# Restaurant delivery robot with two screens

**Who it is for**
- Independent restaurants short of waiting staff, buying from a catering catalogue. It carries dishes to the tables, greets guests and shows advertising.

**Carrying**
- Four open trays, 10 kg each, reached from both sides.
- On each tray, 400 × 400 mm clear for dishes 130 mm tall.
- Trays lift off without tools for washing.

**Screens**
- Portrait advertising picture, 19 inch or more.
- Touchscreen, 9 inch or more. It turns itself 25° each way toward the guest and is tilted by hand.
- A hand pushing 100 N at the touchscreen's edge breaks nothing.

**Getting about**
- Finds its own way indoors at 1 m/s.
- Turns on the spot in a 900 mm aisle. At most 550 mm wide and 1450 mm high, so that staff see over it.
- Climbs access ramps of 1:12 fully loaded, and stays put there without power.
- Keeps driving where the floor is uneven by 10 mm.
- 45 kg empty, for two people to lift.

**Power and safety**
- Six hours' service on a charge; full again in five.
- Fits our wall dock: two contacts one above the other, 30 mm apart, centred 167 mm above the floor.
- Latching emergency stop to ISO 13850.
- One person can roll it away when it is flat.

**Care**
- Spilt drinks must not reach the electrics.
- Battery and drive wheels are changed at the restaurant with hand tools.

**Business**
- 1,000 a year. Factory cost €3,000, catalogue price about €9,000.
- We make catering machines. Moulding tools must be aluminium, not steel. Two assemblers work with hand tools and no hoist.

---

## What the ramp and the aisle ask

I size for 90 kg: 40 kg of dishes and 50 kg of robot, a margin over the 45 kg asked. On 1:12 the slope pulls with 90 × 9.81 × 0.083 = 73 N. With wheels of 85 mm radius that is 3.1 N m on each of two motors, and 3.9 N m with 2 % rolling resistance. The aisle sets the plan: every corner must stay within 450 mm of the turning centre.

## Where the drive wheels go

Driven wheels at one end and castors at the other are simplest, but the far end then swings on a radius of nearly 600 mm. So the two driven wheels stand in the middle, with a castor near each corner. Square rear corners would lie 448 mm out and use up the aisle. I cut them off in two facets, one of which also turns the power button and the brakes' pull knob toward the hand. The fittings on the flat back then reach farthest, 384 mm.

Hub motors drive without gears or belts. They are rated at 4 N m, with 10 N m for short peaks. Geared motors would fill the space between the wheels, which the motor driver needs, and add pieces to pay for and fit.

## Six wheels on an uneven floor

On a rigid chassis a dip lifts the driven wheels. Sprung wheels follow the floor, but springs stiff enough for the full load also take that weight off the castors when the robot is empty and tips most easily. Instead, a rocker on each side carries the drive wheel 166 mm ahead of its pivot and the rear castor 63 mm behind it. The tyre's load then grows with the payload. With the castor trailing 30 mm behind its swivel, the tyre takes 93/259 = 36 % of the pivot's load. A light spring adds a little.

The rocker is milled from 31.75 × 20.6 mm aluminium bar and swings 4° each way between rubber rings. The wheel can rise or sink about 13 mm against the castors.

The price is grip. I estimate 134 N on each loaded tyre. Starting up the ramp at 0.5 m/s² takes 73 + 45 + 12 = 130 N with the castors' rolling resistance, a friction of 0.49. Just after reversing, the castors trail forward, the tyres carry about 93 N each, and the need is about 0.7.

## A chassis with a slot for the lidar

The lidar needs a clear ring, so the body is split between 222 and 242 mm above the floor. Below it, a 4.76 mm aluminium bottom plate and a 3.04 mm top plate are held 165 mm apart by six posts. Six 40 mm risers cross the gap to a 12.7 mm deck plate, which holds the columns upright. Posts and risers stand outside the lidar's forward 240°. The plates are laser-cut, which needs no tool. Dowels set the rockers' brackets square, and with them the wheels' toe.

## Two columns, open sides

Four corner posts would stand in the way of hands at the sides. A single rear mast would hold the trays' centres 264 mm out, a standing moment of 4 × 98 × 0.264 = 104 N m, and leave no place for the advertising screen. A column at each end leaves both sides open and supports each tray twice.

Both columns are aluminium extrusions with 2 mm walls, 184 × 50 and 140 × 44 mm. Screw ports and tapping pads come with the section, so there is nothing to weld and cables run inside. That serves the cost target.

Between them, each tray has an 88.9 × 15.9 mm box tube with three welded cross arms. With 100 N at the rim, the tube's bending and twist and one arm's bending add up to 0.3 + 0.5 + 1.2 = 2 mm. A moulded pan is screwed on, and the tray drops onto it with four pointed pegs. Two notches let the fingers under. Tray and pan stand 3 mm off each column, so a tray warm from the wash still fits.

## The turning head

The head weighs about 1.3 kg. Bringing it to 60°/s in 0.1 s takes some 0.1 N m; the servo drive is rated at 1 N m at the head and limited to 2. A 20:34 toothed belt turns a hollow spindle in two 6804 bearings, and the head's cable runs up through it.

A direct servo would take a guest's shove in its gears. The belt pulley therefore sits on a clutch that slips at about 2.3 N m, when the belt pulls 2.3 / 0.0162 = 142 N. Beyond that the head meets steel pins: 100 N at its edge makes 14 N m, or 636 N at 22 mm radius, and bends the 6 mm pin to about 240 MPa.

Tilt needs no motor. Disc springs press two rubber washers with 250 N a side and hold about 4.5 N m; the head's weight can never ask for more than 2.

## Covers from aluminium tools

At 1,000 a year, moulded ABS covers repay aluminium tools; folded sheet would need much hand work on the curved skirt. One side panel and one side plate serve both sides. Holes in slanted walls are drilled afterwards, which saves slides in the tools. Rubber trim covers the skirt's lower edge.

## Bought parts, power and cables

Motors with spring brakes, castors, servo, screens, sensors, computers and battery are bought. The pack holds 25.9 V × 15 Ah = 388 Wh. About 350 of them can be used, which allows 58 W for six hours. Power, data and stop leads cross the lidar gap through one kerbed hole, loop below it so that drips fall off, and unplug under a lid in the deck. Sponge rings seal the deck round the columns.

On the skirt the stop button would sit 186 mm above the floor, where ISO 13850 wants 0.6 to 1.7 m; on the rear column's back it would reach 14 mm past the dock's contacts. So it stands on that column's cap, 1.05 m up, sealed, on a yellow plate that is glued down all round. It starts a braked stop; a second later the motors lose their supply and the brakes close. A locking pull knob opens both brakes by cable, without a battery.

## Building and mending it

The chassis is built upward: castors and rockers, electrics, top plate, skirt, then wheels from below. Deck and columns go on as one unit, followed by head, screens and trays. The battery slides out behind a hatch with two screws. A wheel drops out downward once its leads are unplugged, its brake cable unhooked and two cap screws removed.

## Check against the brief

- **Speed:** met, 674°/s at the wheel is 1.0 m/s. Finding its own way isn't shown: sensors and computer are chosen, the software has to be worked out.
- **Trays:** 10 kg met by calculation: at the rim it bends a cross arm to 98 × 190 / 334 = 56 MPa, against about 110 beside the weld. Side access and lift-off met. 400 × 400 mm met; the least height is 149 mm.
- **Screens:** met, 21.5 and 10.1 inch; the head turns 30° each way and tilts by hand.
- **100 N at the touchscreen:** missed when empty. The pins hold: 240 MPa turning and, with 23 N m at 17 mm radius, 250 tilting, against over 1,000 for hardened steel. The rest is to be tested. Pushed backward, the empty robot lifts its front castors at about 55 N, so 100 N can throw it over.
- **Aisle, width, height:** met, 769 mm turning circle, 495 mm, and 1310 mm with the head turned and tilted forward. The feet to be added must keep within the 900 and 550 mm.
- **Ramp:** torque not shown, since 3.9 of the rated 4 N m at a steady speed rests on a guessed rolling resistance, which must be measured. Starting uphill draws on the short peak; how long the motors bear it must be asked of their maker. Brake torque met: 16 N m against 6.2. Grip to be tested, parked and moving; it may slip briefly when starting uphill after reversing, and then pivots or springs must load the tyres more.
- **Uneven floor:** the driven wheels follow about 13 mm. Getting both front castors over a 10 mm edge takes a run-up and is to be tested; if they stick, they need larger wheels.
- **Mass:** missed; the pieces add up to about 50 kg. The columns, deck plate, tray frames and mouldings must lose 5 kg and the weight of the feet described below; how, without growing too soft, has to be worked out.
- **Six hours:** to be tested. 350 Wh usable at an estimated 57 W gives 6.1 h, with little to spare and nothing for the pack's ageing; a larger pack or a lower draw has to be found.
- **Charging:** met by calculation, 350 Wh / (130 − 45 W) = 4.1 h with screens on. The current tapers near full, but with screens dimmed 350 / (130 − 20) = 3.2 h leaves time for that.
- **Dock:** met, bars 152 and 182 mm above the floor.
- **Emergency stop:** latching, height and yellow background met, 1.05 m against 0.6 to 1.7 m; the stop itself is to be tested.
- **Spills:** to be tested.
- **Rolling away when flat; changing the battery:** met. With the brakes pulled open, 2 % rolling resistance asks for 18 N even when loaded; the 2.5 kg pack sits behind two screws.
- **Changing a wheel:** missed. Hand tools suffice, but the robot must be raised, and on blocks it could tip onto the hands beneath. It needs a stand that locks to the chassis; where it locks, and how two people set the robot on it, has to be worked out. Reaching the leads and the brake cable is to be tested.
- **Cost:** not costed; every part must be priced against the €3,000 before release. Hub motors, extruded columns, shared side parts and drilled holes serve it.
- **Assembly by two, without a hoist:** not shown. Clinch nuts and dowels need a press, so the parts that hold them must come with them fitted. Only the tilt pin has to go in later, through the yoke; a hand tool for that and a way to hold the chassis up for the wheels are still needed.

## A tall robot that tips too easily

One weakness can't stay. The narrow, tall shape lets a steady sideways push at the top tray start to tip the empty robot at about 62 N: without its rockers the body weighs some 400 N and stands on supports about 150 mm off centre, and 400 × 150 / 960 = 62. The base must get fixed feet close above the floor: out to the 550 mm allowed at the sides, behind the rear castors but not past the dock's contacts, and ahead of the front castors, since a push from behind tips the robot almost as easily. Their reach and clearance have to be worked out for 45 kg and tested, with 100 N at the touchscreen, over sills and at both ends of a ramp.

Sideways, 550 mm is too narrow for that push. The touchscreen's upper edge is 1300 mm up, and 45 × 9.81 × 275 / 1300 = 93 N even if the feet touch the floor. Width, mass and this push can't all be had, so the client must decide before release which of them gives way.

The model that follows has neither these feet yet nor the changes in the list above, and can't be released without them.

design.py (build123d, millimetres) builds the pieces and their assembly, and ends with product, the parts list, where each made piece names the folder of its shop programs. Its other words: bodies: what moves as one, the first standing still; joins: how the copies of a body hold; joints: a tree, each at 0 in the pose drawn; holds_by: the pair that keeps a setting, or hand, or load; stops: copies that meet at the end of a range; couples: gears, screws, belts and cables; rolls: how it runs on the floor; springs: their two ends; cables: drawn only; order: each copy with the way it comes from, and how far; show: about six seconds of the product at work; along: threaded on before the wire is fixed; in_place: wound, tied or threaded where it sits; carries: the load of its use; yearly: how many are made in a year; spec: the ratings, loads, sizes and flows of such a product; drives: what moves each axis; tools: tool points with their payload. Part 1 of 5:

FILE: design.py
"""Restaurant delivery robot: differential drive, four trays, an advertising display and a turning face screen. It drives toward -y."""

from math import asin, atan2, cos, degrees, pi, radians, sin, tan

from build123d import *


# Stock thicknesses
LIGHT, HEAVY, PLATE, THICK, SLAB = 1.9, 3.04, 4.76, 7.94, 12.7
WALL, COVER_WALL = 3, 2.5  # mouldings of the base, and of trays, screens and neck
SEAM = 0.6  # gap between two covers
CLEAR = {3: 3.4, 4: 4.5, 5: 5.5, 6: 6.6, 8: 9}  # clearance holes, ISO 273 medium
WIDE_CLEAR = 5  # for M4 in mouldings whose holes lie 400 apart, where the shrinkage scatters by 1
INSIDE_R = COVER_WALL / 2  # where two walls of a moulding meet
SPRUE_HOLE = 8.5  # it clears a sprue's scar, in the piece that a moulding seats on
EDGE_BREAK = 0.3  # milled on the cut edges that a hand meets, where a piece is too large to tumble
SHUT_OFF = 3.5  # the least angle at which a mould's halves meet
PITCH = {3: 0.5, 4: 0.7, 5: 0.8, 6: 1, 7: 0.75, 8: 1.25}  # coarse, but for the push button's M7
CLINCH = {3: 4.2, 4: 5.4}  # holes for self-clinching nuts
STANDOFF = {3: 4.2, 4: 7.1}  # and for self-clinching standoffs
LEAD, DOWEL_D, DOWEL_GRIP = 0.5, 6, 0.03  # chamfer on a seat's mouth; a dowel's hole is reamed so much under

# Skirt
HALF, FRONT, CORNER_R, SEAM_Y = 246, -280, 108, 152
BACK = 375  # the flat back behind the rear column
SKIRT_PLAN = [(HALF - 1.3, FRONT, CORNER_R), (HALF, -SEAM_Y, 0), (HALF, SEAM_Y, 0), (HALF - 0.5, 200, 80), (89, BACK, 60)]  # right half: x, y, radius
SKIRT_Z0, SKIRT_Z1, RIM_Z, RIM_W, SKIRT_EDGE_R = 34, 212, 215, 14, 4
ARCH_FOOT, ARCH_TOP, ARCH_Z, ARCH_R = 115, 70, 64, 12
TRIM = 4  # rubber edge, square
NOTCH_TOP, NOTCH_FOOT, NOTCH_Z = 79, 68, 207
CAMERA_Z, BEZEL_W, BEZEL_H, BEZEL_LAP, BEZEL_DEEP = 168, 177, 68, 6, 8
WINDOW_W, WINDOW_H, WINDOW_T = 94, 30, 2
SONAR_X, SONAR_Z, SONAR_D, SONAR_MOUTH, SONAR_SUNK = (-140, -109, 109, 140), 128, 10, 17, 4
CORNER_ANGLE, LENS_Z, LENS_W, LENS_H, CORNER_SCREW_Z = 51, 126, 76, 19, 83
LENS_FLANGE_H, LENS_SCREWS, LIGHT_BOARD_R, LIGHT_BOARD_W, LIGHT_BOARD_H, PCB = 27, [(-43, 0), (43, 0)], 86, 96, 18, 1.6
SIDE_PLATE_W, SIDE_PLATE_H, SIDE_PLATE_Z, SIDE_PLATE_SUNK, SIDE_SCREWS = 128, 96, 138, 1.2, (-25, 25)
SEAM_SCREW_Y, SEAM_SCREW_Z = 160, (67, 188)
FACET_SCREW_ALONG = 165
LAP_SCREW_Y, LAP_L, LAP_H, LAP_SUNK, LAP_ROOT = -142, 19, 16, 1.8, 40  # the front shell's laps, screwed behind the side panels
SHELL_RIBS_X, SHELL_RIBS_Z, SHELL_RIB_DEEP = (30, 92), (62, 104), 16
STOP_HOLE, STOP_KEY = 22.5, 14  # 22 mm panel hole, IEC 60947-5-1
CONTACT_Z, CONTACT_PITCH, CONTACT_SCREW_X, CONTACT_BLOCK_T, CONTACT_HOLE = 167, 30, 30, 4, 7.5  # charging bars
BUTTON_D, CHARGE_SOCKET_D, PANEL_PLAY = 19, 16, 0.5
RELEASE_L, RELEASE_STEM, RELEASE_PULL = 50, 8, 20  # the hand release
PANEL_SPOTS = [(50, 186), (90, 186), (70, 150)]  # the brakes' hand release, power button and socket, along one rear facet
LID_Z0, LID_Z1, LID_INSET = RIM_Z + 0.2, 222, 11
KERB_H, KERB_T = 2.5, 2  # against spilt drinks, round the lid's openings and the deck's service opening

# Chassis
FLOOR_Z, FLOOR_HALF, POST_L, POST_D, RISER_L = 40, 200, 165, 19, 40
POST_THREAD, POST_DRILLED, ROD_THREAD, ROD_DRILLED = 21, 25, 13, 16
TOP_Z = FLOOR_Z + POST_L + HEAVY
DECK_PLATE_Z = TOP_Z + RISER_L
FOOT_Z = DECK_PLATE_Z + SLAB
BOTTOM_INSET, TOP_INSET = 6, 8  # from the skirt's outside to the plates' edges
POSTS = [(s * x, y) for x, y in ((82, -150), (112, 140), (70, 300)) for s in (-1, 1)]  # beside the castors and pivots that bear them, and behind the lidar's 240 degrees
LID_SCREWS = [(-140, -110), (140, -110), (-140, 180), (140, 180)]
TRUNK, GROMMET_HOLE = (-140, -62), 20  # the cables cross the lidar gap here
STRAP_FOOT, SIDE_STRAP_X = 36, 238
SIDE_STRAP_W, SIDE_BAND_Z, SIDE_BAND_H, SIDE_LEG_Y, SIDE_LEG_W, SIDE_LEG_SCREW = 60, 78, 24, 116, 24, 20  # it straddles the wheel, from the top plate to the bottom one
SIDE_PLATE_FLOOR = SIDE_STRAP_X - HALF + SIDE_PLATE_SUNK
SEAT_ROOM, SEAT_FOOT, SEAT_SCREW, SEAT_LEG_W, SEAT_TAB, SEAT_TAB_W = 70.5, 96, 87, 64, 77, 16
CORNER_PAD_R, STAY_ON_SEAT = 104.3, 50
BATTERY_W, BATTERY_L, BATTERY_H, BATTERY_PLAY, PAD_T, PAD_SQUEEZE, PAD_Z = 86, 240, 84, 0.5, 6, 2, 66
BATTERY_Y = BACK - PAD_T + PAD_SQUEEZE - BATTERY_L / 2
PLUG_L, PLUG_Z, PLUG_HOLES = 22, 22, [(-25, 0), (25, 0)]  # the battery slides onto this plug, which is its stop
PLUG_Y = BATTERY_Y - BATTERY_L / 2 - PLUG_L / 2
HATCH_W, HATCH_H, HATCH_Z, HATCH_SCREWS = 124, 100, 84, [(-54.5, 0), (54.5, 0)]
STRAP_H, STRAP_TAB, STRAP_FEET_Y = BATTERY_H + BATTERY_PLAY + LIGHT, 30, (150, 340)
STRAP_SCREWS = [(x, y) for x in (-56, 56) for y in STRAP_FEET_Y]
DRIVER_Y, DRIVER_HOLES, EAR_T = 10, [(x, y) for x in (-69, 69) for y in (-30, 30)], 2
STANDOFF_L = 12  # under the motor driver and the power board
POWER_BOARD_W, POWER_BOARD_L, POWER_BOARD_Y = 180, 130, 62  # it hangs face down under the closed middle of the top plate
POWER_BOARD_HOLES = [(x, y) for x in (-85, 0, 85) for y in (-60, 60)]
POWER_PLUGS = {"battery": (-77, -30), "motors": (-77, 28), "charge": (33, -36), "stop": (-26, 40), "button": (-28, -28), "deck": (68, -18), "computer": (60, 13),
               "left light": (45, 38), "right light": (31, 38), "sonar": (72, 4.25), "driver": (72, 24.25), "battery data": (83, 16.75), "dock": (31, -50), "release": (45, -47), "brakes": (62, -54)}
COMPUTER_Y, COMPUTER_HOLES = -70, [(x, y) for x in (-81, 81) for y in (-40, 40)]
SONAR_BOX_Y, SONAR_BOX_HOLES = -195, [(-24, 0), (24, 0)]
LIDAR_Y, LIDAR_D, LIDAR_H, LIDAR_HOLES, LIDAR_PLUG = -215, 76, 38, [(-26, 10), (26, 10), (0, 28)], 12
LIDAR_WAY = LIDAR_D + 3  # the lidar comes out downward, on the camera's bracket
CAMERA_BACK, CAMERA_HOLES, CAMERA_FOOT = -240, (-22.5, 22.5), 68

# Swivel castors, as sold
CASTOR_D = 75  # wheel diameter
CASTOR_W = 25  # tread width
CASTOR_H = 100  # total height, floor to plate top
CASTOR_PL = 77  # plate length
CASTOR_PW = 67  # plate width
CASTOR_PT = 2.5  # plate thickness
CASTOR_HX = 61.5  # bolt holes apart, along the plate's length
CASTOR_HY = 51.5  # bolt holes apart, along its width
CASTOR_HOLE = 8.2  # bolt hole
CASTOR_OFF = 30  # axle behind the swivel axis
CASTOR_HUB = 32  # hub length, between the fork's legs
CASTOR_AXLE = 8  # axle bolt
CASTOR_T = 2.5  # fork sheet thickness
CASTOR_RACE = 50  # diameter of the swivel bearing
CASTOR_RH = 9  # height of the swivel bearing
CASTOR_HOLES = [(x * CASTOR_HX / 2, y * CASTOR_HY / 2) for x in (-1, 1) for y in (-1, 1)]  # for M8
STAY_L = FLOOR_Z + POST_L - CASTOR_H - HEAVY  # from a front castor's seat to the top plate

# Drive wheels and suspension. On each side a rocker shares the load between the drive wheel and the rear castor,
# so the tyres' grip grows with the payload and all six wheels keep the floor. The body stands on the front castors and on the rockers' pivots,
# which lie so far back that the front castors stay down to 2.6 m/s2 under the full load.
WHEEL_D, WHEEL_W, WHEEL_X, RIM_D, AXLE_D, AXLE_FLATS = 170, 46, 204, 130, 16, 12
BRAKE_D, BRAKE_W = 80, 16
LEVER_R, LEVER_T, LEVER_RING, LEVER_TURN, CABLE_STOP_Y, CONDUIT_D = 66, 4, 70, 18, 38, 5  # a brake's release lever turns about the axle
ARM_X, ARM_W, ARM_H, SWING = 146, 31.75, 20.637, 4  # the wheel rises and sinks 13 mm against the castors
PIVOT_Y, PIVOT_Z, PIN_D, BUSH_D, BUSH_L, BUSH_FLANGE = 166, CASTOR_H - ARM_H / 2, 10, 12, 10, 1
REAR_CASTOR_X, REAR_CASTOR_Y, REAR_CASTOR_ROOM = 117, 229, 74
SPRING_Y, SPRING_D, SPRING_WIRE, SPRING_COILS, SPRING_FREE, ROD_D = 62, 25, 2, 14, 130, 10  # 24 N, which adds 15 N at the tyre for when the castors trail forward
CAP_SCREW_Y = 17
WHEEL_WAY_X, WHEEL_WAY_W = ARM_X - ARM_W / 2 - 6, BRAKE_D + 6  # a wheel drops out through the bottom plate, with its axle, brake and cap
BRACKET_FRONT, BRACKET_REAR, BRACKET_MITRE, BRACKET_H, BRACKET_T = -90, -13, 27, 62, 5  # about the pivot; the cheeks lean back over the castor's swing
BRACKET_SCREWS_Y, BRACKET_PINS_Y, BRACKET_PIN_L = (-63, -21), (-80, -38), 10
DIAMOND_LAND, DIAMOND_FLANK = 1.5, 30  # the rear pin of each bracket bears only sideways, so the two holes' distance may scatter
BRACKET_W = ARM_W + 2 * (BUSH_FLANGE + 0.25 + BRACKET_T)
SPRING_SEAT_Z = PIVOT_Z + ARM_H / 2
SPRING_FITTED = FLOOR_Z + POST_L - SPRING_SEAT_Z
STOP_REACH = (PIVOT_Y - SPRING_Y + POST_D / 2) * tan(radians(SWING)) + ARM_H / 2 / cos(radians(SWING))  # from the pivot's height to each stop ring
RING_H, RING_BORE, BUMP_Z = 8, ROD_D - 0.4, round(PIVOT_Z + STOP_REACH, 1)
SLEEVE_L, SLEEVE_BORE = round(PIVOT_Z - STOP_REACH - RING_H - FLOOR_Z, 1), ROD_D + 1
ROD_L = BUMP_Z + RING_H - FLOOR_Z
ARM_NOSE, ARM_END, TAIL_SCREWS = PIVOT_Y + 27, 23, [(0, -36), (0, 14)]  # about the pivot
ARM_HOLE_D, ARM_HOLE_Y = ROD_D + 4, SPRING_Y - PIVOT_Y  # room for the spring post over the whole swing
AXLE_SEAT, AXLE_NOTCH = WHEEL_D / 2 + AXLE_FLATS / 2 - PIVOT_Z, AXLE_D + 0.1
JOURNAL_D, PIN_HEAD_D, PIN_HEAD_H, PIN_L = PIN_D - 0.04, 15, 3, BRACKET_W + 4.2
CLIP_D, CLIP_GROOVE, CLIP_Z = 8, 1.1, BRACKET_W + 0.2  # E-clip, DIN 6799 8

# Deck
DECK_Z0, DECK_Z1, DECK_WALL, DECK_DRAFT = 242, 305, 3.5, 0.9
STRIP_Z, STRIP_H, STRIP_X, STRIP_FLOOR = 271, 13, 124, 2.3
LAMP_X, LAMP_Z, LAMP_D, EYE_Z, EYE_D, RECEIVER_Z, RECEIVER_D = (-22, 0, 22), 273, 12, 290, 11, 258, 6
SURROUND_W, SURROUND_H, SURROUND_DEEP = 66, 17, 0.6  # the dish round the lamps
STRIP_LEAD_X, STRIP_LEAD_D = STRIP_X + 8, 6  # a hole behind each light strip's front end
DECK_SCREWS = [(-150, -95), (150, -95), (-130, 240), (130, 240)]
DECK_FRAME = [(94, -258, 6), (104, -150, 40), (108, -106, 8), (160, -106, 10), (160, -84, 10), (110, -84, 8), (128, 146, 40),
              (104, 229, 6), (140, 229, 10), (140, 251, 10), (98, 251, 6), (84, 310, 20), (72, 366, 6)]  # right half; the loaded tower sways at over 5 Hz
DECK_WINDOW = [(45, -195, 15), (62, -140, 15), (86, 136, 15), (40, 275, 15)]
SEAL_GAP, SEAL_W, SEAL_T, SEAL_KERB_Z = 2.6, 4, 3, DECK_Z1 + 2.5  # a low kerb round each column squeezes a sponge seal against it by 35 %
KEY_HOLE = 16  # over each riser's screw, so that the upper body lifts off whole
HUB_X, HUB_Y, HUB_H, HUB_HOLES = -100, 10, 18, [(0, -52), (0, 52)]  # junction box inside the deck
SPEAKER_X, SPEAKER_CUT, SPEAKER_PITCH = -153, 34, 33
SPEAKERS = [(SPEAKER_X, HUB_Y - 24), (SPEAKER_X, HUB_Y + 24)]
SERVICE_X, SERVICE_W, SERVICE_L = -123, 118, 136  # opening over the hub and the speakers, under the lowest tray
DECK_LID_W, DECK_LID_L, DECK_LID_H, DECK_LID_SCREWS = SERVICE_W + 16, SERVICE_L + 42, 5.5, [(0, -78), (0, 78)]

# Columns
FRONT_COLUMN_W, FRONT_COLUMN_D, FRONT_COLUMN_Y, FRONT_COLUMN_L, FRONT_CHAMFER = 184, 50, -233, 701, 7
REAR_COLUMN_W, REAR_COLUMN_D, REAR_COLUMN_Y, REAR_COLUMN_L, REAR_CHAMFER = 140, 44, 342, 719, 4
COLUMN_WALL, PAD_X, PAD_W, PAD_DEEP, PORT_D, PORT_THREAD = 2, 35, 12, 6, 10, 20  # inside of the extrusions
FRONT_PORTS = [(x, y) for y in (-12, 12) for x in (-62, 62)]
REAR_PORTS = [(x, y) for y in (-10, 10) for x in (-50, 50)]
CAP_PORTS = REAR_PORTS[2:]
COLUMN_INLET_Z, RAIL_SCREW_Z, RAIL_SCREW_Y, CONFIRM_Z, CONFIRM_D = 276, (362, 477, 608, 669, 780), 3, 903, 7
CAP_H, CAP_SHOULDER, CAP_OVERHANG, CAP_RECESS_W, CAP_RECESS_Z, CAP_EYE_X, CAP_EYE_Z, SMALL_EYE_D = 34, 18, 8, 78, 7, -24, 14, 7
STOP_Y, STOP_PLATE_W, STOP_PLATE_L = 3, 80, 38  # the emergency stop stands on the cap, between the 0.6 and 1.7 m of ISO 13850

# Trays
TRAY_Z = (351, 578, 770, 962)
TRAY_Y0, TRAY_Y1 = FRONT_COLUMN_Y + FRONT_COLUMN_D / 2, REAR_COLUMN_Y - REAR_COLUMN_D / 2
TRAY_HALF, TRAY_EDGE, TRAY_BEVEL, LIP_H = 247, 22, 8, 5
TRAY_PLAY = 3  # to each column: room for the moulding's scatter and for a tray that is warm from the wash
TRAY_SHELL_DEEP = TRAY_EDGE / 2 - 0.15
REAR_LIP_ALONG, REAR_LIP_L, REAR_LIP_H = 85, 70, 4  # a lower lip on each rear facet
PAN_STUDS, STUD_D, STUD_H = [(-232, 30), (232, 30)], 11, 7.5  # a round stud in each of the pan's lips
TRAY_PLAN = [(TRAY_HALF, TRAY_Y0 + TRAY_PLAY, 52), (TRAY_HALF, 188, 70), (140, TRAY_Y1 - TRAY_PLAY, 50)]
TRAY_LINE_X, TRAY_FIELDS, TRAY_RELIEF = 100, [(68, 32, 3, 142, -155), (50, 52, 6, 192, -108)], 0.3  # fine lines and shallow fields in its face
TRAY_PEGS = [(x, y) for x in (-138, 138) for y in (-90, 180)]
PEG_D, PEG_TIP, PEG_L, SOCKET_D = 12.4, 4, 14, 14  # the pegs find their sockets from 4 mm aside, and a warm tray's still fit
GRIP_ALONG, GRIP_W, GRIP_DEEP = 112, 60, 22  # a notch in each of the pan's rear facets lets the fingers under the tray
CARRIER_W, CARRIER_H, TUBE_WALL, TUBE_R, CARRIER_GAP = 88.9, 15.875, 1.6, 1.6, 8.5  # the frame under a tray
CROSS_ARM_W, CROSS_ARM_H, CROSS_ARM_L, CROSS_ARMS_Y, GROOVE_PLAY = 19.05, 12.7, 390, (-145, 40, 210), 3  # 100 N at the rim dips it 2 mm
PAN_SCREW_X, PAN_PILOT = 180, 2.6
PAN_SCREWS = [(s * PAN_SCREW_X, y) for y in CROSS_ARMS_Y for s in (-1, 1)]
PAN_CROSS_RIBS = [(-185, 410), (-68, 444), (-15, 444), (97, 444), (153, 444), (250, 310), (288, 250)]  # y and length
PAN_LONG_RIBS = [(110, 300), (165, 222), (212, 195)]  # x and rear end
LEDGE_W, LEDGE_H, LEDGE_SCREW_Z, LEDGE_SCREWS = 31.75, 19.05, 12.7, [(-28, 21), (28, 21)]  # the angle that a carrier lies on
LEDGE_DROP = TRAY_EDGE + CARRIER_H + PLATE  # from a tray's face to its ledges' underside
CARRIER_SCREWS = [(x, end + way * y) for end, way in ((TRAY_Y0, 1), (TRAY_Y1, -1)) for x, y in LEDGE_SCREWS]
CARRIER_HOLE, CARRIER_KEY_HOLE = 5, 9  # the screws drop through the upper wall and clamp the lower one

# Screens: width, height, corner, seam height, thickness, glass width, glass height, glass corner
DISPLAY = (304, 604, 30, 8, 29, 266, 555, 12)
HEAD = (290, 208, 24, 10, 25, 254, 170, 8)
GLASS_T, LEDGE, DISPLAY_LCD_T, HEAD_LCD_T, SCREEN_GAP = 2, 6, 11, 4, 0.3
DISPLAY_BED, HEAD_BED = (sizes[4] - 0.5 - GLASS_T for sizes in (DISPLAY, HEAD))
TAPE_T, GLASS_PLAY = 1, 1  # each glass lies on foam tape, with room round it for the bezel to move with the temperature
PANEL_GAP, GASKET_W, GASKET_T = 1, 4, 1.5  # the large panel stands clear of its glass, behind a dust gasket
PANEL_BACK = DISPLAY_BED - PANEL_GAP - DISPLAY_LCD_T
PANEL_X, PANEL_ARM_X, PANEL_ARM_W, PANEL_THREAD, PANEL_KEY_HOLE = 108, 94, 44, 6, 9  # its frame is screwed to four arms of the display's plate, from behind
DISPLAY_Z, DISPLAY_SLOTS, DISPLAY_EYE_Y = 660, (203, 16, -4), 289
DISPLAY_BOSSES = [(x, y) for x in (-142.5, 142.5) for y in (-255, -140, 50, 255)]
DISPLAY_SCREWS = [(x, y) for x in (-PAD_X, PAD_X) for y in (-200, 200)]
PANEL_SCREWS = [(x / PAD_X * PANEL_X, y) for x, y in DISPLAY_SCREWS]
DISPLAY_CABLE_Y, DISPLAY_BOARD_Y, DISPLAY_BOARD_HOLES = -40, 40, [(x, y) for x in (-45, 45) for y in (-25, 25)]
HEAD_Y, HEAD_Z, HEAD_LEAN = -213, 1198, 28
HEAD_BOSSES = [(x, y) for x in (-105, 105) for y in (-94, 94)]
HEAD_BOARD_Y, HEAD_BOARD_HOLES, BOARD_LIFT = 28, [(x, y) for x in (-55, 55) for y in (-22, 22)], 6
STALK_SCREWS = [(x, y) for x in (-11.5, 11.5) for y in (-41, -21)]
MIC_Y, MIC_X = 76, (-50, -30, -10, 10, 30, 50)

# Neck, about the point where the tilt and pan axes cross
NECK_Y, NECK_Z, NECK_R = -223, 1067, 35
NECK_FOOT = FOOT_Z + FRONT_COLUMN_L - NECK_Z
TILT_BACK, TILT_FORWARD, PAN, PAN_STOP = 15, 8, 30, 35
VISOR_W, VISOR_Z0, VISOR_Z1, VISOR_T, FACE_EYE_Z = 134, -7, 27, 1.2, 20
CHEEK_W, CHEEK_TOP, CHEEK_FOOT, CHEEK_T, CHEEK_SCREW_Z, CHEEK_DISH = 80, 38, -78, 11, -66, 42  # the top leaves the turning head 3 mm
BOSS_D, BOSS_X, LUG_Z = 23, 97, -54
NECK_SCREWS, NECK_JOINT = [(-55, -49), (55, -49)], 16  # the bosses meet so far ahead of the seam
COVER_SCREWS, YOKE_TAB_W, YOKE_TAB_H = [(-33, -87), (33, -87)], 16, 27  # they hold the neck's covers to the yoke
CRADLE_L, CRADLE_W, CRADLE_H = 160, 44.45, 25.4
FRICTION_T, FRICTION_D, FRICTION_BORE, TILT_PIN_Y, PILOT = 1.5, 26, 18, 17, 4.5
DISCS, DISC_T, DISC_FITTED = 4, 0.5, 0.7  # 250 N a side; the tilt slips at about 4.5 N m, 20 N at the head's top
EAR_X, EAR_R = CRADLE_L / 2 + FRICTION_T + PLATE, 25
BOSS_SHOULDER = EAR_X + DISCS * DISC_FITTED
BEARING_BORE, BEARING_D, BEARING_W, SPACER_L = 20, 32, 7, 9  # 6804, ISO 15
SPINDLE_BORE, SPINDLE_FOOT, SPINDLE_NECK_D, STALK_D, STALK_Z0, STALK_Z1 = 13, -36, 28, 38, 39, 145  # the stalk's slanted end stops at a land
SHOULDER_D, SHOULDER_H, DIMPLE_D, DIMPLE_DEEP = 23, 1, 4.2, 1.33  # the shoulder meets the inner ring only
SEAT_D, OUTER_SPACER, INNER_SPACER = BEARING_BORE + 0.01, (BEARING_D - 0.2, BEARING_D - 3, SPACER_L), (SHOULDER_D + 0.4, BEARING_BORE + 0.2, SPACER_L)  # the seat is k5
COLLAR_D, COLLAR_T, PAN_PIN_Z, PAN_PIN_R, KEEPERS = 54, 3, 17.5, 22, [(-19, 0), (19, 0)]
BOSS_TIP, BOSS_FACE, BOSS_RECESS_D, BOSS_RECESS = CRADLE_L / 2 - PILOT - BOSS_SHOULDER, BOSS_X - BOSS_SHOULDER, 10.5, 3
STALK_THREAD, STALK_DRILLED, KEEPER_THREAD, KEEPER_DRILLED, SERVO_THREAD, SERVO_DRILLED, PIVOT_THREAD, PIVOT_DRILLED = 9.5, 11, 8, 10, 7, 9, 15, 17
DOWEL_DEEP, TILT_PIN_DEEP = 11, 9
CLUTCH_D, CLUTCH_BORE, CLUTCH_FLANGE, CLUTCH_SLEEVE, CLUTCH_SPRING_H = 34, BEARING_BORE + 0.04, 7, 25, 3.5  # 180 N on the washer: the head's pulley slips at 2.3 N m
CIRCLIP_D, CIRCLIP_T, CIRCLIP_GROOVE = 23.9, 1.2, 1.3  # DIN 471 25
MAGNET_D, MAGNET_T, MAGNET_HOLE, MAGNET_DEEP = 4, 2, 4.1, 2.2
BELT_CENTRES, BELT_W, SPINDLE_TEETH, SERVO_TEETH = 56.6, 9, 34, 20
BELT_PITCH, BELT_BACK, PITCH_LINE = 3, 1.3, 0.38  # 3GT, 195 long; it holds until the clutch slips
PULLEY_W, PULLEY_SCREW_Z, PULLEY_HUB_Z = BELT_W + 2, -2.2, 8.5  # from the belt's middle
LOWER_BEARING_Z = CRADLE_H / 2 - 2 * BEARING_W - SPACER_L
CLUTCH_Z = LOWER_BEARING_Z - SPACER_L
CLUTCH_STACK = CLUTCH_FLANGE + FRICTION_T + PULLEY_W + CLUTCH_SPRING_H + CIRCLIP_T  # from the hub's top to the groove's far flank
CLUTCH_L, BELT_Z = CLUTCH_STACK + 2, CLUTCH_Z - CLUTCH_FLANGE - FRICTION_T - PULLEY_W / 2
SERVO_L, SERVO_W, SERVO_OFFSET, SERVO_EAR_T = 40.4, 20, 10.1, 2.5
SERVO_HOLES = [(x - SERVO_OFFSET, y) for x in (-24.75, 24.75) for y in (-5, 5)]

SIDES = (-1, 1)
UP, DOWN, AHEAD, BEHIND = (0, 0, 1), (0, 0, -1), (0, -1, 0), (0, 1, 0)
ON_FLOOR = (Align.CENTER, Align.CENTER, Align.MIN)
HANGING = (Align.CENTER, Align.CENTER, Align.MAX)
CUT = Mode.SUBTRACT


# Sketches. An outline is a list of corners (x, y, radius), anticlockwise.

def symmetric(half):
    return half + [(-x, y, r) for x, y, r in reversed(half)]


def oblong(w, h, r, x=0, y=0):
    return [(x + i * w / 2, y + j * h / 2, r) for i, j in ((1, -1), (1, 1), (-1, 1), (-1, -1))]


def turns(corners):
    """Each corner with the ways in and out of it."""
    spots = [Vector(x, y) for x, y, _ in corners]
    return [(p, (p - spots[k - 1]).normalized(), (spots[(k + 1) % len(spots)] - p).normalized(), corners[k][2]) for k, p in enumerate(spots)]


def inset(corners, by):
    moved = []
    for p, a, b, r in turns(corners):
        q = p + Vector(-a.Y - b.Y, a.X + b.X) * (by / (1 + a.dot(b)))
        moved.append((q.X, q.Y, r and max(r - (by if a.cross(b).Z > 0 else -by), 0.5)))
    return moved


def outline(corners, by=0):
    """The face inside the corners, drawn in by so much."""
    edges, ends = [], []
    for p, a, b, r in turns(inset(corners, by)):
        half = radians(a.get_angle(b)) / 2
        ends.append((p - a * r * tan(half), p + b * r * tan(half)))
        if r:
            edges.append(Edge.make_three_point_arc(ends[-1][0], p + (b - a).normalized() * r * (1 / cos(half) - 1), ends[-1][1]))
    edges += [Edge.make_line(ends[k - 1][1], start) for k, (start, _) in enumerate(ends) if (start - ends[k - 1][1]).length > 1e-6]
    face = Face(Wire(edges))
    return face if face.normal_at().Z > 0 else -face


def sections(corners, rows, plane=Plane.XY):
    """The outline at each (height, inset), for a drafted loft."""
    return [plane.offset(z) * outline(corners, by) for z, by in rows]


def oblongs(rows, plane=Plane.XY):
    """An oblong at each (height, w, h, r, x, y)."""
    return [plane.offset(z) * outline(oblong(*sizes)) for z, *sizes in rows]


def folded(points, t):
    """Section of a bent sheet: the metal lies left of the points, the inside radius is one thickness."""
    path = turns([(*p, 0) for p in points])
    near, far = [], []
    for k, (p, a, b, _) in enumerate(path):
        a, b = (b, b) if k == 0 else (a, a) if k == len(path) - 1 else (a, b)
        q = p + Vector(-a.Y - b.Y, a.X + b.X) * (t / (1 + a.dot(b)))
        radii = (0, 0) if a is b else (2 * t, t) if a.cross(b).Z > 0 else (t, 2 * t)
        near.append((p.X, p.Y, radii[0]))
        far.append((q.X, q.Y, radii[1]))
    return outline(near + far[::-1])


def half_section(rows):
    """The (diameter, z) rows of a round piece, to revolve about z."""
    return Plane.XZ * Face(Wire.make_polygon([(d / 2, z) for d, z in rows]))


# Features

def pins(spots, start, end, mode=Mode.ADD, plane=Plane.XY):
    """A boss, or with CUT a hole, at each spot, from (diameter, height) to a greater height."""
    (d0, z0), (d1, z1) = start, end
    with Locations(*[plane.location * Pos(x, y, z0) for x, y in spots]):
        if d0 == d1:
            Cylinder(d0 / 2, z1 - z0, align=ON_FLOOR, mode=mode)
        else:
            Cone(d0 / 2, d1 / 2, z1 - z0, align=ON_FLOOR, mode=mode)


def holes(spots, d, z0=-10, z1=10, plane=Plane.XY):
    pins(spots, (d, z0), (d, z1), CUT, plane)


def blind_threads(spots, thread, deep, drilled, face):
    holes(spots, thread, -deep, 0, face)
    holes(spots, round(thread - PITCH[thread] + 0.01, 1), -drilled, 0, face)


def dowel_holes(spots, d, deep, face):
    holes(spots, d - DOWEL_GRIP, -deep, 0, face)
    holes(spots, d - 0.2, -deep - 0.6, 0, face)


def lead_in(d, face):
    pins([(0, 0)], (d, -LEAD), (d + 2 * LEAD, 0), CUT, face)


def screw_wells(spots, z0, z1, thread, plane=Plane.XY, hole=None):
    """Drafted wells from a cover's face at z1 down to the plate at z0."""
    d, draft = 2 * thread + 3, (z1 - z0) * 0.02
    pins(spots, (d + 4, z0), (d + 4 + draft, z1 - 1), plane=plane)
    pins(spots, (d, z0 + COVER_WALL), (d + draft, z1 + 1), CUT, plane)
    holes(spots, hole or CLEAR[thread], z0 - 1, z0 + COVER_WALL + 1, plane)


def level(edges, z, axis=Axis.Z):
    """The edges that lie flat at that height."""
    return ShapeList(e for e in edges if all(abs((e @ t).dot(axis.direction) - z) < 0.01 for t in (0, 0.5, 1)))


def roots(builder, z):
    """The edges round whatever stands on the flat face at that height."""
    faces = builder.faces().filter_by(Plane.XY).filter_by_position(Axis.Z, z - 0.01, z + 0.01)
    return [edge for face in faces for wire in face.inner_wires() for edge in wire.edges()]


def creases(builder):
    """The edges where a room's faces meet at 40 degrees or more, but for those round its open foot."""
    faces = builder.faces().sort_by(Axis.Z)[1:]
    normals = [(edge, [face.normal_at(edge @ 0.5) for face in faces if edge in face.edges()]) for edge in builder.edges()]
    return [edge for edge, pair in normals if pair and pair[0].get_angle(pair[-1]) >= 40]


def rounded_room(faces, z, r=INSIDE_R):
    """A drafted loft with its edge at one height rounded."""
    with BuildPart() as room:
        loft(faces, ruled=True)
        fillet(level(room.edges(), z), r)
    return room.part


def shifted(spots, x, y):
    return [(a + x, b + y) for a, b in spots]


def square(pitch):
    return [(x, y) for x, y, _ in oblong(pitch, pitch, 0)]


# Places

def facing(point, way):
    """A place whose z points that way; on an upright face its y points up."""
    way = Vector(way).normalized()
    across = Vector(UP).cross(way)
    return Plane(point, across if across.length > 1e-6 else (1, 0, 0), way).location


def on_skirt(side, stretch, along, z):
    """On a straight stretch of the skirt, so far along from its front end."""
    (x0, y0, _), (x1, y1, _) = SKIRT_PLAN[stretch:stretch + 2]
    way = Vector(x1 - x0, y1 - y0).normalized()
    return facing((side * (x0 + way.X * along), y0 + way.Y * along, z), (side * way.Y, -way.X, 0))


def in_corner(side, z):
    """At the centre of a front corner's curve, looking out through its light."""
    x, y, _ = inset(PLAN, CORNER_R)[0]
    return facing((side * x, y, z), (side * sin(radians(CORNER_ANGLE)), -cos(radians(CORNER_ANGLE)), 0))


def on_deck_front(x, z):
    lean = tan(radians(DECK_DRAFT))
    return facing((x, FRONT + (z - DECK_Z0) * lean, z), (0, -1, lean))


def normal(place):
    return Plane(place).z_dir


def heading(place):
    return degrees(atan2(normal(place).Y, normal(place).X))


def spots_of(places):
    return [(p.position.X, p.position.Y) for p in places]


def at_height(spots, z, way=UP):
    return [facing((x, y, z), way) for x, y in spots]


PLAN = symmetric(SKIRT_PLAN)
FRONT_FACE, BACK_FACE = facing((0, FRONT, 0), AHEAD), facing((0, BACK, 0), BEHIND)
SIDE_FACES = [facing((s * HALF, 0, 0), (s, 0, 0)) for s in SIDES]
SEAT_TABS = [in_corner(s, CORNER_SCREW_Z) * Pos(0, 0, CORNER_PAD_R) for s in SIDES]
CASTORS = spots_of([tab * Pos(0, 0, -SEAT_TAB) for tab in SEAT_TABS]) + [(s * REAR_CASTOR_X, REAR_CASTOR_Y) for s in SIDES]
SEATS = [Location((x, y, CASTOR_H), (0, 0, heading(tab) + 45)) for (x, y), tab in zip(CASTORS, SEAT_TABS)]
STAY_HOLES = [(-STAY_ON_SEAT, 0), (0, STAY_ON_SEAT)]  # one seat serves both sides: each takes the rear hole
STAYS = spots_of([seat * Pos(*hole) for seat, hole in zip(SEATS, STAY_HOLES)])
FACETS = [on_skirt(s, 3, FACET_SCREW_ALONG, 0) for s in SIDES]
SEAT_FEET = [(-SEAT_SCREW, -20), (-SEAT_SCREW, 20), (-20, SEAT_SCREW), (20, SEAT_SCREW)]
SEAT_SCREWS = spots_of([seat * Pos(x, y) for seat in SEATS for x, y in SEAT_FEET])
CORNER_SCREWS = [in_corner(s, CORNER_SCREW_Z) * Pos(0, 0, CORNER_R) for s in SIDES]
SEAM_FACES = [on_skirt(s, 2, SEAM_SCREW_Y - SEAM_Y, 0) for s in SIDES] + FACETS
LAP_FACES = [on_skirt(s, 0, LAP_SCREW_Y - FRONT, 0) * Pos(0, 0, -LAP_SUNK) for s in SIDES]
SEAM_SCREWS, LAP_SCREWS = ([face * Pos(0, z) for face in faces for z in SEAM_SCREW_Z] for faces in (SEAM_FACES, LAP_FACES))
HAND_RELEASE, POWER_BUTTON, CHARGE_SOCKET = (on_skirt(-1, 3, along, z) for along, z in PANEL_SPOTS)
PANEL_HOLES = [(POWER_BUTTON, BUTTON_D + PANEL_PLAY), (HAND_RELEASE, BUTTON_D + PANEL_PLAY), (CHARGE_SOCKET, CHARGE_SOCKET_D + PANEL_PLAY)]
SPRING_POSTS = [(s * ARM_X, SPRING_Y) for s in SIDES]
BRACKET_SCREWS, BRACKET_PINS = ([(s * ARM_X, PIVOT_Y + y) for s in SIDES for y in row] for row in (BRACKET_SCREWS_Y, BRACKET_PINS_Y))
SIDE_STRAPS = [facing((s * SIDE_STRAP_X, 0, TOP_Z - HEAVY), (s, 0, 0)) for s in SIDES]
SEAM_STRAPS = [face * Pos(0, TOP_Z - HEAVY, -wall) for faces, wall in ((SEAM_FACES, WALL), (LAP_FACES, COVER_WALL)) for face in faces]
CAMERA_BRACKET = facing((0, CAMERA_BACK, TOP_Z - HEAVY), AHEAD)
SIDE_STRAP_FEET, SEAM_STRAP_FEET, CAMERA_FEET = [(-18, 20), (18, 20)], [(0, 15), (0, 28)], [(x, back) for x in (-48, 48) for back in (14, 56)]
HANGER_SCREWS = spots_of([p * Pos(x, 0, -back) for places, feet in ((SEAM_STRAPS, SEAM_STRAP_FEET), ([CAMERA_BRACKET], CAMERA_FEET)) for p in places for x, back in feet])
SIDE_LEG_FEET = [(s * SIDE_LEG_Y, SIDE_LEG_SCREW) for s in SIDES]
SIDE_STRAP_SCREWS, SIDE_LEG_SCREWS = (spots_of([p * Pos(x, 0, -back) for p in SIDE_STRAPS for x, back in feet]) for feet in (SIDE_STRAP_FEET, SIDE_LEG_FEET))
COLUMN_SCREWS = shifted(FRONT_PORTS, 0, FRONT_COLUMN_Y) + shifted(REAR_PORTS, 0, REAR_COLUMN_Y)
SPEAKER_SCREWS = [spot for x, y in SPEAKERS for spot in shifted(square(SPEAKER_PITCH), x, y)]
SHELL_SPRUE_Z = CONTACT_Z - CONTACT_PITCH / 2  # behind the lower bar
CONTACT_SCREWS = [(x, CONTACT_Z + s * CONTACT_PITCH / 2) for s in SIDES for x in (-CONTACT_SCREW_X, CONTACT_SCREW_X)]
DECK_FITTINGS = [(on_deck_front(x, LAMP_Z), LAMP_D) for x in LAMP_X] + [(on_deck_front(0, EYE_Z), EYE_D), (on_deck_front(0, RECEIVER_Z), RECEIVER_D)]
STRIP_LEADS = [facing((s * STRIP_LEAD_X, FRONT + STRIP_FLOOR, STRIP_Z), AHEAD) for s in SIDES]
DECK_LID_AT = Pos(SERVICE_X, HUB_Y, DECK_Z1 + 1)
DISPLAY_AT = facing((0, FRONT_COLUMN_Y - FRONT_COLUMN_D / 2, DISPLAY_Z), AHEAD)
CAP_EYE_ON_CAP = facing((CAP_EYE_X, 2.8 - REAR_COLUMN_D / 2, CAP_EYE_Z), AHEAD)
NECK_AT = Pos(0, NECK_Y, NECK_Z)
HEAD_ON_NECK = Location((0, HEAD_Y - NECK_Y, HEAD_Z - NECK_Z), (90 - HEAD_LEAN, 0, 0))
HEAD_AT = NECK_AT * HEAD_ON_NECK
STALK_MOUTH_Y = (NECK_Y - HEAD_Y) / sin(radians(HEAD_LEAN))  # where the pan axis meets the head's back
HEAD_SPRUE, STALK_RELIEF_D, STALK_RELIEF = (0, STALK_MOUTH_Y + 24), 9.525, 1  # a spot face in the stalk clears the scar of the head's sprue
SIDEWAYS = [facing((0, 0, 0), (s, 0, 0)) for s in SIDES]
PAN_STOP_ANGLE = PAN_STOP + degrees(asin(DOWEL_D / PAN_PIN_R))
PAN_STOPS = [(s * PAN_PIN_R * sin(radians(PAN_STOP_ANGLE)), PAN_PIN_R * cos(radians(PAN_STOP_ANGLE))) for s in SIDES]
DIMPLE = facing((0, -BEARING_BORE / 2, CLUTCH_Z - CLUTCH_FLANGE / 2), AHEAD)
SET_SCREW_HOLE, MAGNET_SEAT = (facing(Vector(way) * CLUTCH_D / 2 - (0, 0, CLUTCH_FLANGE / 2), way) for way in (AHEAD, (-1, 0, 0)))


# Chassis

def make_bottom_plate():
    with BuildPart() as plate:
        with BuildSketch():
            add(outline(PLAN, BOTTOM_INSET))
            Rectangle(2 * FLOOR_HALF, 3 * BACK, mode=Mode.INTERSECT)
            with Locations(*SIDE_LEG_SCREWS):  # an ear under each foot of the side straps
                Rectangle(2 * (SIDE_LEG_SCREW - 2 * HEAVY), SIDE_LEG_W + 2)
            with GridLocations(2 * FLOOR_HALF, 2 * SIDE_LEG_Y, 2, 2):
                Rectangle(SIDE_LEG_W, SIDE_LEG_W + 2)
            for (x, y), wall, room in zip(CASTORS, SEAT_TABS + FACETS, (SEAT_ROOM, SEAT_ROOM, REAR_CASTOR_ROOM, REAR_CASTOR_ROOM)):  # the castors swing in round cut-outs
                with Locations(Location((x, y), heading(wall))):
                    Circle(room, mode=CUT)
                    Rectangle(2 * room, 130, align=(Align.MIN, Align.CENTER), mode=CUT)
            with Locations((-WHEEL_X, 0), (WHEEL_X, 0)):
                RectangleRounded(WHEEL_W + 8, WHEEL_D + 8, 6, mode=CUT)
                RectangleRounded(2 * (WHEEL_X - WHEEL_WAY_X), WHEEL_WAY_W, 10, mode=CUT)
            offset(amount=-4)  # rounds the outer corners
            offset(amount=4)
        extrude(amount=-PLATE)
        holes(POSTS, CLEAR[8])
        holes(BRACKET_SCREWS, CLEAR[6])
        holes(BRACKET_PINS, DOWEL_D - DOWEL_GRIP)  # reamed
        holes(SPRING_POSTS + SEAT_SCREWS, CLEAR[5])
        holes(shifted(SONAR_BOX_HOLES, 0, SONAR_BOX_Y), CLEAR[3])
        holes(shifted(PLUG_HOLES, 0, PLUG_Y) + SIDE_LEG_SCREWS, CLEAR[4])
        holes(shifted(DRIVER_HOLES, 0, DRIVER_Y), STANDOFF[3])
        holes(STRAP_SCREWS, CLINCH[4])
    return plate.part


def make_battery_hatch():
    with BuildPart() as hatch:
        extrude(outline(oblong(HATCH_W, HATCH_H, 8)), HEAVY)
        holes(HATCH_SCREWS, CLEAR[4])
    return hatch.part


def make_top_plate():
    with BuildPart() as plate:
        with BuildSketch():
            add(outline(PLAN, TOP_INSET))
            add(outline(oblong(150, 110, 20, 0, 220)), mode=CUT)
            for s in SIDES:
                add(outline(oblong(92, 72, 32, s * 152, -212)), mode=CUT)
                add(outline(oblong(56, 72, 15, s * 194, -76)), mode=CUT)
                add(outline(oblong(72, 66, 15, s * 184, 106)), mode=CUT)
        extrude(amount=-HEAVY)
        holes(POSTS + SPRING_POSTS + STAYS, CLEAR[8])
        holes(shifted(POWER_BOARD_HOLES, 0, POWER_BOARD_Y), STANDOFF[3])
        holes(HANGER_SCREWS + SIDE_STRAP_SCREWS + LID_SCREWS + shifted(COMPUTER_HOLES, 0, COMPUTER_Y), CLINCH[4])
        holes([TRUNK], GROMMET_HOLE)
        holes([(0, LIDAR_Y)], LIDAR_WAY)
    return plate.part


def make_deck_plate():
    """An open frame of thick plate, which holds both columns upright."""
    with BuildPart() as plate:
        with BuildSketch():
            add(outline(symmetric(DECK_FRAME)))
            add(outline(oblong(78, 106, 8, SPEAKER_X + 9, HUB_Y)))
            add(outline(symmetric(DECK_WINDOW)), mode=CUT)
        extrude(amount=SLAB)
        for spots, d in ((POSTS, CLEAR[8]), (COLUMN_SCREWS, CLEAR[6]), (SPEAKERS, SPEAKER_CUT)):
            holes(spots, d, 0, SLAB)
        holes(DECK_SCREWS + shifted(HUB_HOLES, HUB_X, HUB_Y), 4, 0, SLAB)  # M4
        holes(SPEAKER_SCREWS, 3, 0, SLAB)  # M3
    return plate.part

def pillar(length):
    with BuildPart() as post:
        Cylinder(POST_D / 2, length, align=ON_FLOOR)
        chamfer(post.edges().filter_by(GeomType.CIRCLE), 0.5)
        for plane in (-Plane.XY, Plane.XY.offset(length)):
            blind_threads([(0, 0)], 8, POST_THREAD, POST_DRILLED, plane)
    return post.part


def make_post():
    return pillar(POST_L)


def make_stay():
    return pillar(STAY_L)


def make_spring_post():
    with BuildPart() as post:
        revolve(half_section([(0, 0), (ROD_D - 1, 0), (ROD_D, 0.5), (ROD_D, ROD_L), (POST_D - 1, ROD_L), (POST_D, ROD_L + 0.5), (POST_D, POST_L - 0.5), (POST_D - 1, POST_L), (0, POST_L)]), Axis.Z)
        blind_threads([(0, 0)], 5, ROD_THREAD, ROD_DRILLED, -Plane.XY)
        blind_threads([(0, 0)], 8, POST_THREAD, POST_DRILLED, Plane.XY.offset(POST_L))
    return post.part


def sleeve(outside, bore, length, edge=0.3):
    with BuildPart() as ring:
        Cylinder(outside / 2, length, align=ON_FLOOR)
        if edge:
            chamfer(ring.edges().filter_by(GeomType.CIRCLE), edge)
        if bore:
            Hole(bore / 2)
    return ring.part


def make_riser():
    return sleeve(POST_D, CLEAR[8], RISER_L, 0.5)


def make_castor_seat():
    flat, leg, drop = SEAT_ROOM - HEAVY, SEAT_LEG_W / 2, CASTOR_H - FLOOR_Z
    tab = [Vector(SEAT_TAB - 2 * HEAVY, s * SEAT_TAB_W / 2).rotate(Axis.Z, -45) for s in SIDES]
    x, y = (size / 2 + 2 for size in (CASTOR_PL, CASTOR_PW))
    with BuildPart() as seat:
        extrude(outline([(-flat, -leg, 0), (-x, -y, 10), (20, -y, 10), (tab[0].X, tab[0].Y, 0), (tab[1].X, tab[1].Y, 0), (x, -24, 10), (x, y, 10), (leg, flat, 0), (-leg, flat, 0), (-flat, leg, 0)]), HEAVY)
        for turn in (90, 180):  # two legs, with their feet turned out
            extrude(Rot(0, 0, turn) * (Plane.XZ * folded([(flat - 1, 0), (SEAT_ROOM, 0), (SEAT_ROOM, -drop), (SEAT_FOOT, -drop)], HEAVY)), leg, both=True)
        inner = SEAT_TAB - HEAVY  # the tab that the skirt is screwed to
        extrude(Rot(0, 0, -45) * (Plane.XZ * folded([(inner - HEAVY - 1, 0), (inner, 0), (inner, CORNER_SCREW_Z - CASTOR_H - 8)], HEAVY)), SEAT_TAB_W / 2, both=True)
        holes(CASTOR_HOLES + STAY_HOLES, CLEAR[8])
        holes(SEAT_FEET, CLEAR[5], -drop - 1, -drop + 5)
        holes([(0, CORNER_SCREW_Z - CASTOR_H)], CLINCH[4], inner - 1, SEAT_TAB + 1, Plane(facing((0, 0, 0), (1, -1, 0))))
    return seat.part


def hanger(width, length, foot, feet, leg_holes, d):
    """An angle under the top plate: its leg hangs along -y with its face at z = 0."""
    with BuildPart() as angle:
        extrude(Plane.YZ * folded([(0, -foot), (0, 0), (-length, 0)], LIGHT), width / 2, both=True)
        fillet(angle.edges().filter_by(Axis.Z).group_by(Axis.Y)[0], 4)
        holes([(x, -back) for x, back in feet], CLEAR[4], plane=Plane.XZ)
        holes([(x, z - TOP_Z + HEAVY) for x, z in leg_holes], d)
    return angle.part


def make_side_strap():
    """It hangs along -y with its face at z = 0. Two legs stand on the bottom plate, so a kick at the side plate doesn't reach the wheel."""
    top, inner, outer, band = FLOOR_Z + POST_L, SIDE_LEG_Y - SIDE_LEG_W / 2, SIDE_LEG_Y + SIDE_LEG_W / 2, SIDE_BAND_Z + SIDE_BAND_H
    half = [(ARCH_TOP, SIDE_BAND_Z, 12), (inner, FLOOR_Z + 16, 6), (inner, FLOOR_Z - 1, 0), (outer, FLOOR_Z - 1, 0), (outer, FLOOR_Z + 28, 12), (ARCH_TOP + 6, band, 20),
            (SIDE_STRAP_W / 2, band, 12), (SIDE_STRAP_W / 2, top + 1, 0)]
    with BuildPart() as strap:
        extrude(Plane.YZ * folded([(0, -STRAP_FOOT), (0, 0), (-POST_L, 0), (-POST_L, -SIDE_LEG_SCREW - 10)], HEAVY), outer + 1, both=True)
        extrude(Pos(0, -top) * outline(symmetric(half)), STRAP_FOOT + 1, both=True, mode=Mode.INTERSECT)
        holes([(x, -back) for x, back in SIDE_STRAP_FEET], CLEAR[4], plane=Plane.XZ)
        holes([(x, -back) for x, back in SIDE_LEG_FEET], CLINCH[4], plane=Plane.XZ.offset(POST_L))
        holes([(0, SIDE_PLATE_Z + z - top) for z in SIDE_SCREWS], CLINCH[4])
    return strap.part


def make_seam_strap():
    return hanger(22, 147, STRAP_FOOT, SEAM_STRAP_FEET, [(0, z) for z in SEAM_SCREW_Z], CLINCH[3])


def make_camera_bracket():
    """Its foot is the lidar's seat."""
    foot = [(x, CAMERA_BACK - y) for x, y in shifted(LIDAR_HOLES + [(0, LIDAR_PLUG)], 0, LIDAR_Y)]
    with BuildPart() as bracket:
        add(hanger(116, 50, CAMERA_FOOT, CAMERA_FEET, [(x, CAMERA_Z) for x in CAMERA_HOLES], CLEAR[3]))
        holes(foot[:-1], CLEAR[3], plane=Plane.XZ)
        holes(foot[-1:], 14, plane=Plane.XZ)
    return bracket.part


def make_battery_strap():
    """The tunnel that the battery slides in, from the rear."""
    x, under, bend = BATTERY_W / 2 + BATTERY_PLAY, STRAP_H - LIGHT, 2 * LIGHT + 0.5
    front, back, height = STRAP_FEET_Y[0] - STRAP_TAB / 2, BACK - WALL, HATCH_Z - FLOOR_Z
    with BuildPart() as strap:
        extrude(Plane.XZ.offset(-front) * folded([(-x, bend), (-x, under), (x, under), (x, bend)], LIGHT), front + bend - back)
        for y in STRAP_FEET_Y:
            extrude(Plane.XZ.offset(-y) * folded([(-x - 21, 0), (-x, 0), (-x, under), (x, under), (x, 0), (x + 21, 0)], LIGHT), STRAP_TAB / 2, both=True)
        for tab in ([(HATCH_W / 2, back), (x, back), (x, back - 20)], [(-x, back - 20), (-x, back), (-HATCH_W / 2, back)]):  # the hatch is screwed to these, through the shell
            extrude(Plane.XY.offset(height) * folded(tab, LIGHT), STRAP_TAB / 2, both=True)
        holes(STRAP_SCREWS, CLEAR[4])
        holes(shifted(HATCH_SCREWS, 0, height), CLINCH[4], -5, 5, Plane.XZ.offset(-back))
    return strap.part


def make_battery_pad():
    with BuildPart() as pad:
        extrude(outline(oblong(70, 40, 6)), PAD_T)
    return pad.part


# Suspension

def bracket_section():
    x, t = BRACKET_W / 2, BRACKET_T
    return outline(symmetric([(x, 0, 1), (x, BRACKET_H, 1.5), (x - t, BRACKET_H, 1.5), (x - t, t, 2)]))


def make_pivot_bracket():
    """A mitred length of channel. A dowel and a diamond pin set it square on the bottom plate, and with it the wheel's toe."""
    x, lean = BRACKET_W / 2, tan(radians(BRACKET_MITRE))
    side = [(y + z * lean, z, 0) for y, z in ((BRACKET_FRONT, -1), (BRACKET_REAR, -1), (BRACKET_REAR, BRACKET_H + 1), (BRACKET_FRONT, BRACKET_H + 1))]
    with BuildPart() as bracket:
        extrude(Plane.XZ * bracket_section(), 1 - BRACKET_FRONT, both=True)
        extrude(Plane.YZ * outline(side), x + 1, both=True, mode=Mode.INTERSECT)
        holes([(0, PIVOT_Z - FLOOR_Z)], PIN_D, -x - 1, x + 1, Plane.YZ)  # H7, reamed in line
        holes([(0, y) for y in BRACKET_PINS_Y], DOWEL_D + DOWEL_GRIP)  # reamed to slip on
        holes([(0, y) for y in BRACKET_SCREWS_Y], CLEAR[6])
    return bracket.part


def make_pivot_pin():
    d = JOURNAL_D
    with BuildPart() as pin:
        revolve(half_section([(0, -PIN_HEAD_H), (PIN_HEAD_D, -PIN_HEAD_H), (PIN_HEAD_D, 0), (d, 0), (d, PIN_L - LEAD), (d - 2 * LEAD, PIN_L), (0, PIN_L)]), Axis.Z)
        revolve(half_section([(CLIP_D, CLIP_Z), (PIN_D, CLIP_Z), (PIN_D, CLIP_Z + CLIP_GROOVE), (CLIP_D, CLIP_Z + CLIP_GROOVE)]), Axis.Z, mode=CUT)
    return pin.part


def make_swing_arm():
    axle = -PIVOT_Y
    with BuildPart() as arm:
        with Locations((0, (ARM_END - ARM_NOSE) / 2)):
            Box(ARM_W, ARM_NOSE + ARM_END, ARM_H)
        with Locations((0, axle, AXLE_SEAT)):  # notch for the axle's flats
            Box(ARM_W, AXLE_NOTCH, ARM_H, align=HANGING, mode=CUT)
        holes([(0, 0)], BUSH_D, -ARM_W, ARM_W, Plane.YZ)  # H7
        for side in SIDEWAYS:
            lead_in(BUSH_D, Plane(side).offset(ARM_W / 2))
        holes([(0, axle + s * CAP_SCREW_Y) for s in SIDES], 6, -ARM_H, ARM_H)  # M6
        holes(TAIL_SCREWS, 8, -ARM_H, ARM_H)  # M8
        holes([(0, ARM_HOLE_Y)], ARM_HOLE_D, -ARM_H, ARM_H)
    return arm.part


def make_arm_tail():
    """It carries the rear castor; turned over, it serves the other side."""
    w, x, y = ARM_W / 2, REAR_CASTOR_X - ARM_X, REAR_CASTOR_Y - PIVOT_Y
    inner, front, step, rear = x - CASTOR_PW / 2 - 5, TAIL_SCREWS[0][1] - 13, y - CASTOR_PL / 2 - 3, y + CASTOR_PL / 2 + 5
    with BuildPart() as tail:
        extrude(outline([(w, front, 5), (w, rear, 8), (inner, rear, 8), (inner, step, 8), (-w, step, 3), (-w, front, 5)]), THICK)
        holes(TAIL_SCREWS + [(x + b, y + a) for a, b in CASTOR_HOLES], CLEAR[8])
    return tail.part


def make_axle_cap():
    with BuildPart() as cap:
        extrude(outline(oblong(28, 2 * CAP_SCREW_Y + 20, 5)), THICK)
        holes([(0, s * CAP_SCREW_Y) for s in SIDES], CLEAR[6])
    return cap.part


def make_spring():
    return sleeve(SPRING_D, SPRING_D - 2 * SPRING_WIRE, SPRING_FITTED, 0)


def make_stop_ring():
    return sleeve(POST_D, RING_BORE, RING_H, 0)


def make_stop_sleeve():
    return sleeve(POST_D, SLEEVE_BORE, SLEEVE_L, 0)


# Skirt

def skirt(y0, y1):
    """The teal shell between two cross planes."""
    room = rounded_room(sections(PLAN, [(SKIRT_Z0 - 1, WALL), (SKIRT_Z1 - 2.5, WALL), (RIM_Z - WALL, RIM_W), (RIM_Z + 1, RIM_W)]), SKIRT_Z1 - 2.5, WALL / 2)
    with BuildPart() as shell:
        loft(sections(PLAN, [(SKIRT_Z0, 0), (SKIRT_Z1, 0), (RIM_Z, RIM_W + 1)]), ruled=True)
        fillet(shell.edges().filter_by_position(Axis.Z, SKIRT_Z1 - 0.01, SKIRT_Z1 + 0.01).filter_by(Plane.XY), SKIRT_EDGE_R)
        add(room, mode=CUT)
        with Locations((0, (y0 + y1) / 2, 0)):
            Box(3 * HALF, y1 - y0, 2 * RIM_Z, align=ON_FLOOR, mode=Mode.INTERSECT)
    return shell.part


def countersinks(places, thread):
    """For ISO 10642 heads."""
    for place in places:
        head = 2.24 * thread
        pins([(0, 0)], (CLEAR[thread], (CLEAR[thread] - head) / 2), (head + 2, 1), CUT, Plane(place))
        holes([(0, 0)], CLEAR[thread], -5, 0, Plane(place))


def lens_window(side):
    return Plane(in_corner(side, LENS_Z)).offset(CORNER_R - 14) * outline(oblong(LENS_W, LENS_H, LENS_H / 2), -0.2)


def notch():
    """The dip in the skirt's rim under the lidar."""
    with BuildPart() as room:
        loft(sections(symmetric([(NOTCH_FOOT, NOTCH_Z, 6), (NOTCH_TOP, LID_Z0, 0)]), [(-20, 0.2), (1, -0.2)], Plane(FRONT_FACE)), ruled=True)
    return room.part


def lap(side, z):
    """A tongue that runs on from the front shell's edge into a rebate of the side panel."""
    edge, lean = -SEAM_Y - SEAM / 2, (HALF - SKIRT_PLAN[0][0]) / (-SEAM_Y - FRONT)
    tip, root, h = edge + LAP_L, edge - LAP_ROOT, LAP_H / 2
    inner = [(HALF - LAP_SUNK - COVER_WALL + (y + SEAM_Y) * lean, y) for y in (tip, root)]
    outer = [(HALF - 2.6, root + 10), (HALF - LAP_SUNK + 0.2, edge), (HALF - LAP_SUNK, tip)]
    with BuildPart() as tongue:
        extrude(Plane.XY.offset(z) * outline([(side * x, y, 0) for x, y in inner + outer]), LAP_H, both=True)
        extrude(Plane.YZ * outline([(root, z - h - 1, 0), (tip, z - h, 0), (tip, z + h, 0), (root, z + h + 1, 0)]), HALF, both=True, mode=Mode.INTERSECT)
    return tongue.part


def front_ribs():
    """Behind the flat front; they pass a knock on to the edges of both plates."""
    face, foot, top = Plane(FRONT_FACE), SKIRT_Z0 + 2, TOP_Z + 0.5
    with BuildPart() as ribs:
        for x, end in zip(SHELL_RIBS_X, (SHELL_RIBS_Z[-1], top)):
            for s in SIDES:
                loft(oblongs([(-SHELL_RIB_DEEP, 1.4, end - foot - 1, 0, s * x, (end + foot) / 2), (0.5 - WALL, 1.8, end - foot, 0, s * x, (end + foot) / 2)], face), ruled=True)
        for z in SHELL_RIBS_Z:
            loft(oblongs([(2 - SHELL_RIB_DEEP, 250, 1.4, 0, 0, z), (0.5 - WALL, 270, 1.8, 0, 0, z)], face), ruled=True)
        for z, by in ((FLOOR_Z - PLATE / 2, BOTTOM_INSET), (TOP_Z - HEAVY / 2, TOP_INSET)):
            loft(oblongs([(-SHELL_RIB_DEEP - 1, 2 * HALF, 10, 0, 0, z), (0.3 - by, 2 * HALF, 8, 0, 0, z)], face), ruled=True, mode=CUT)
    return ribs.part
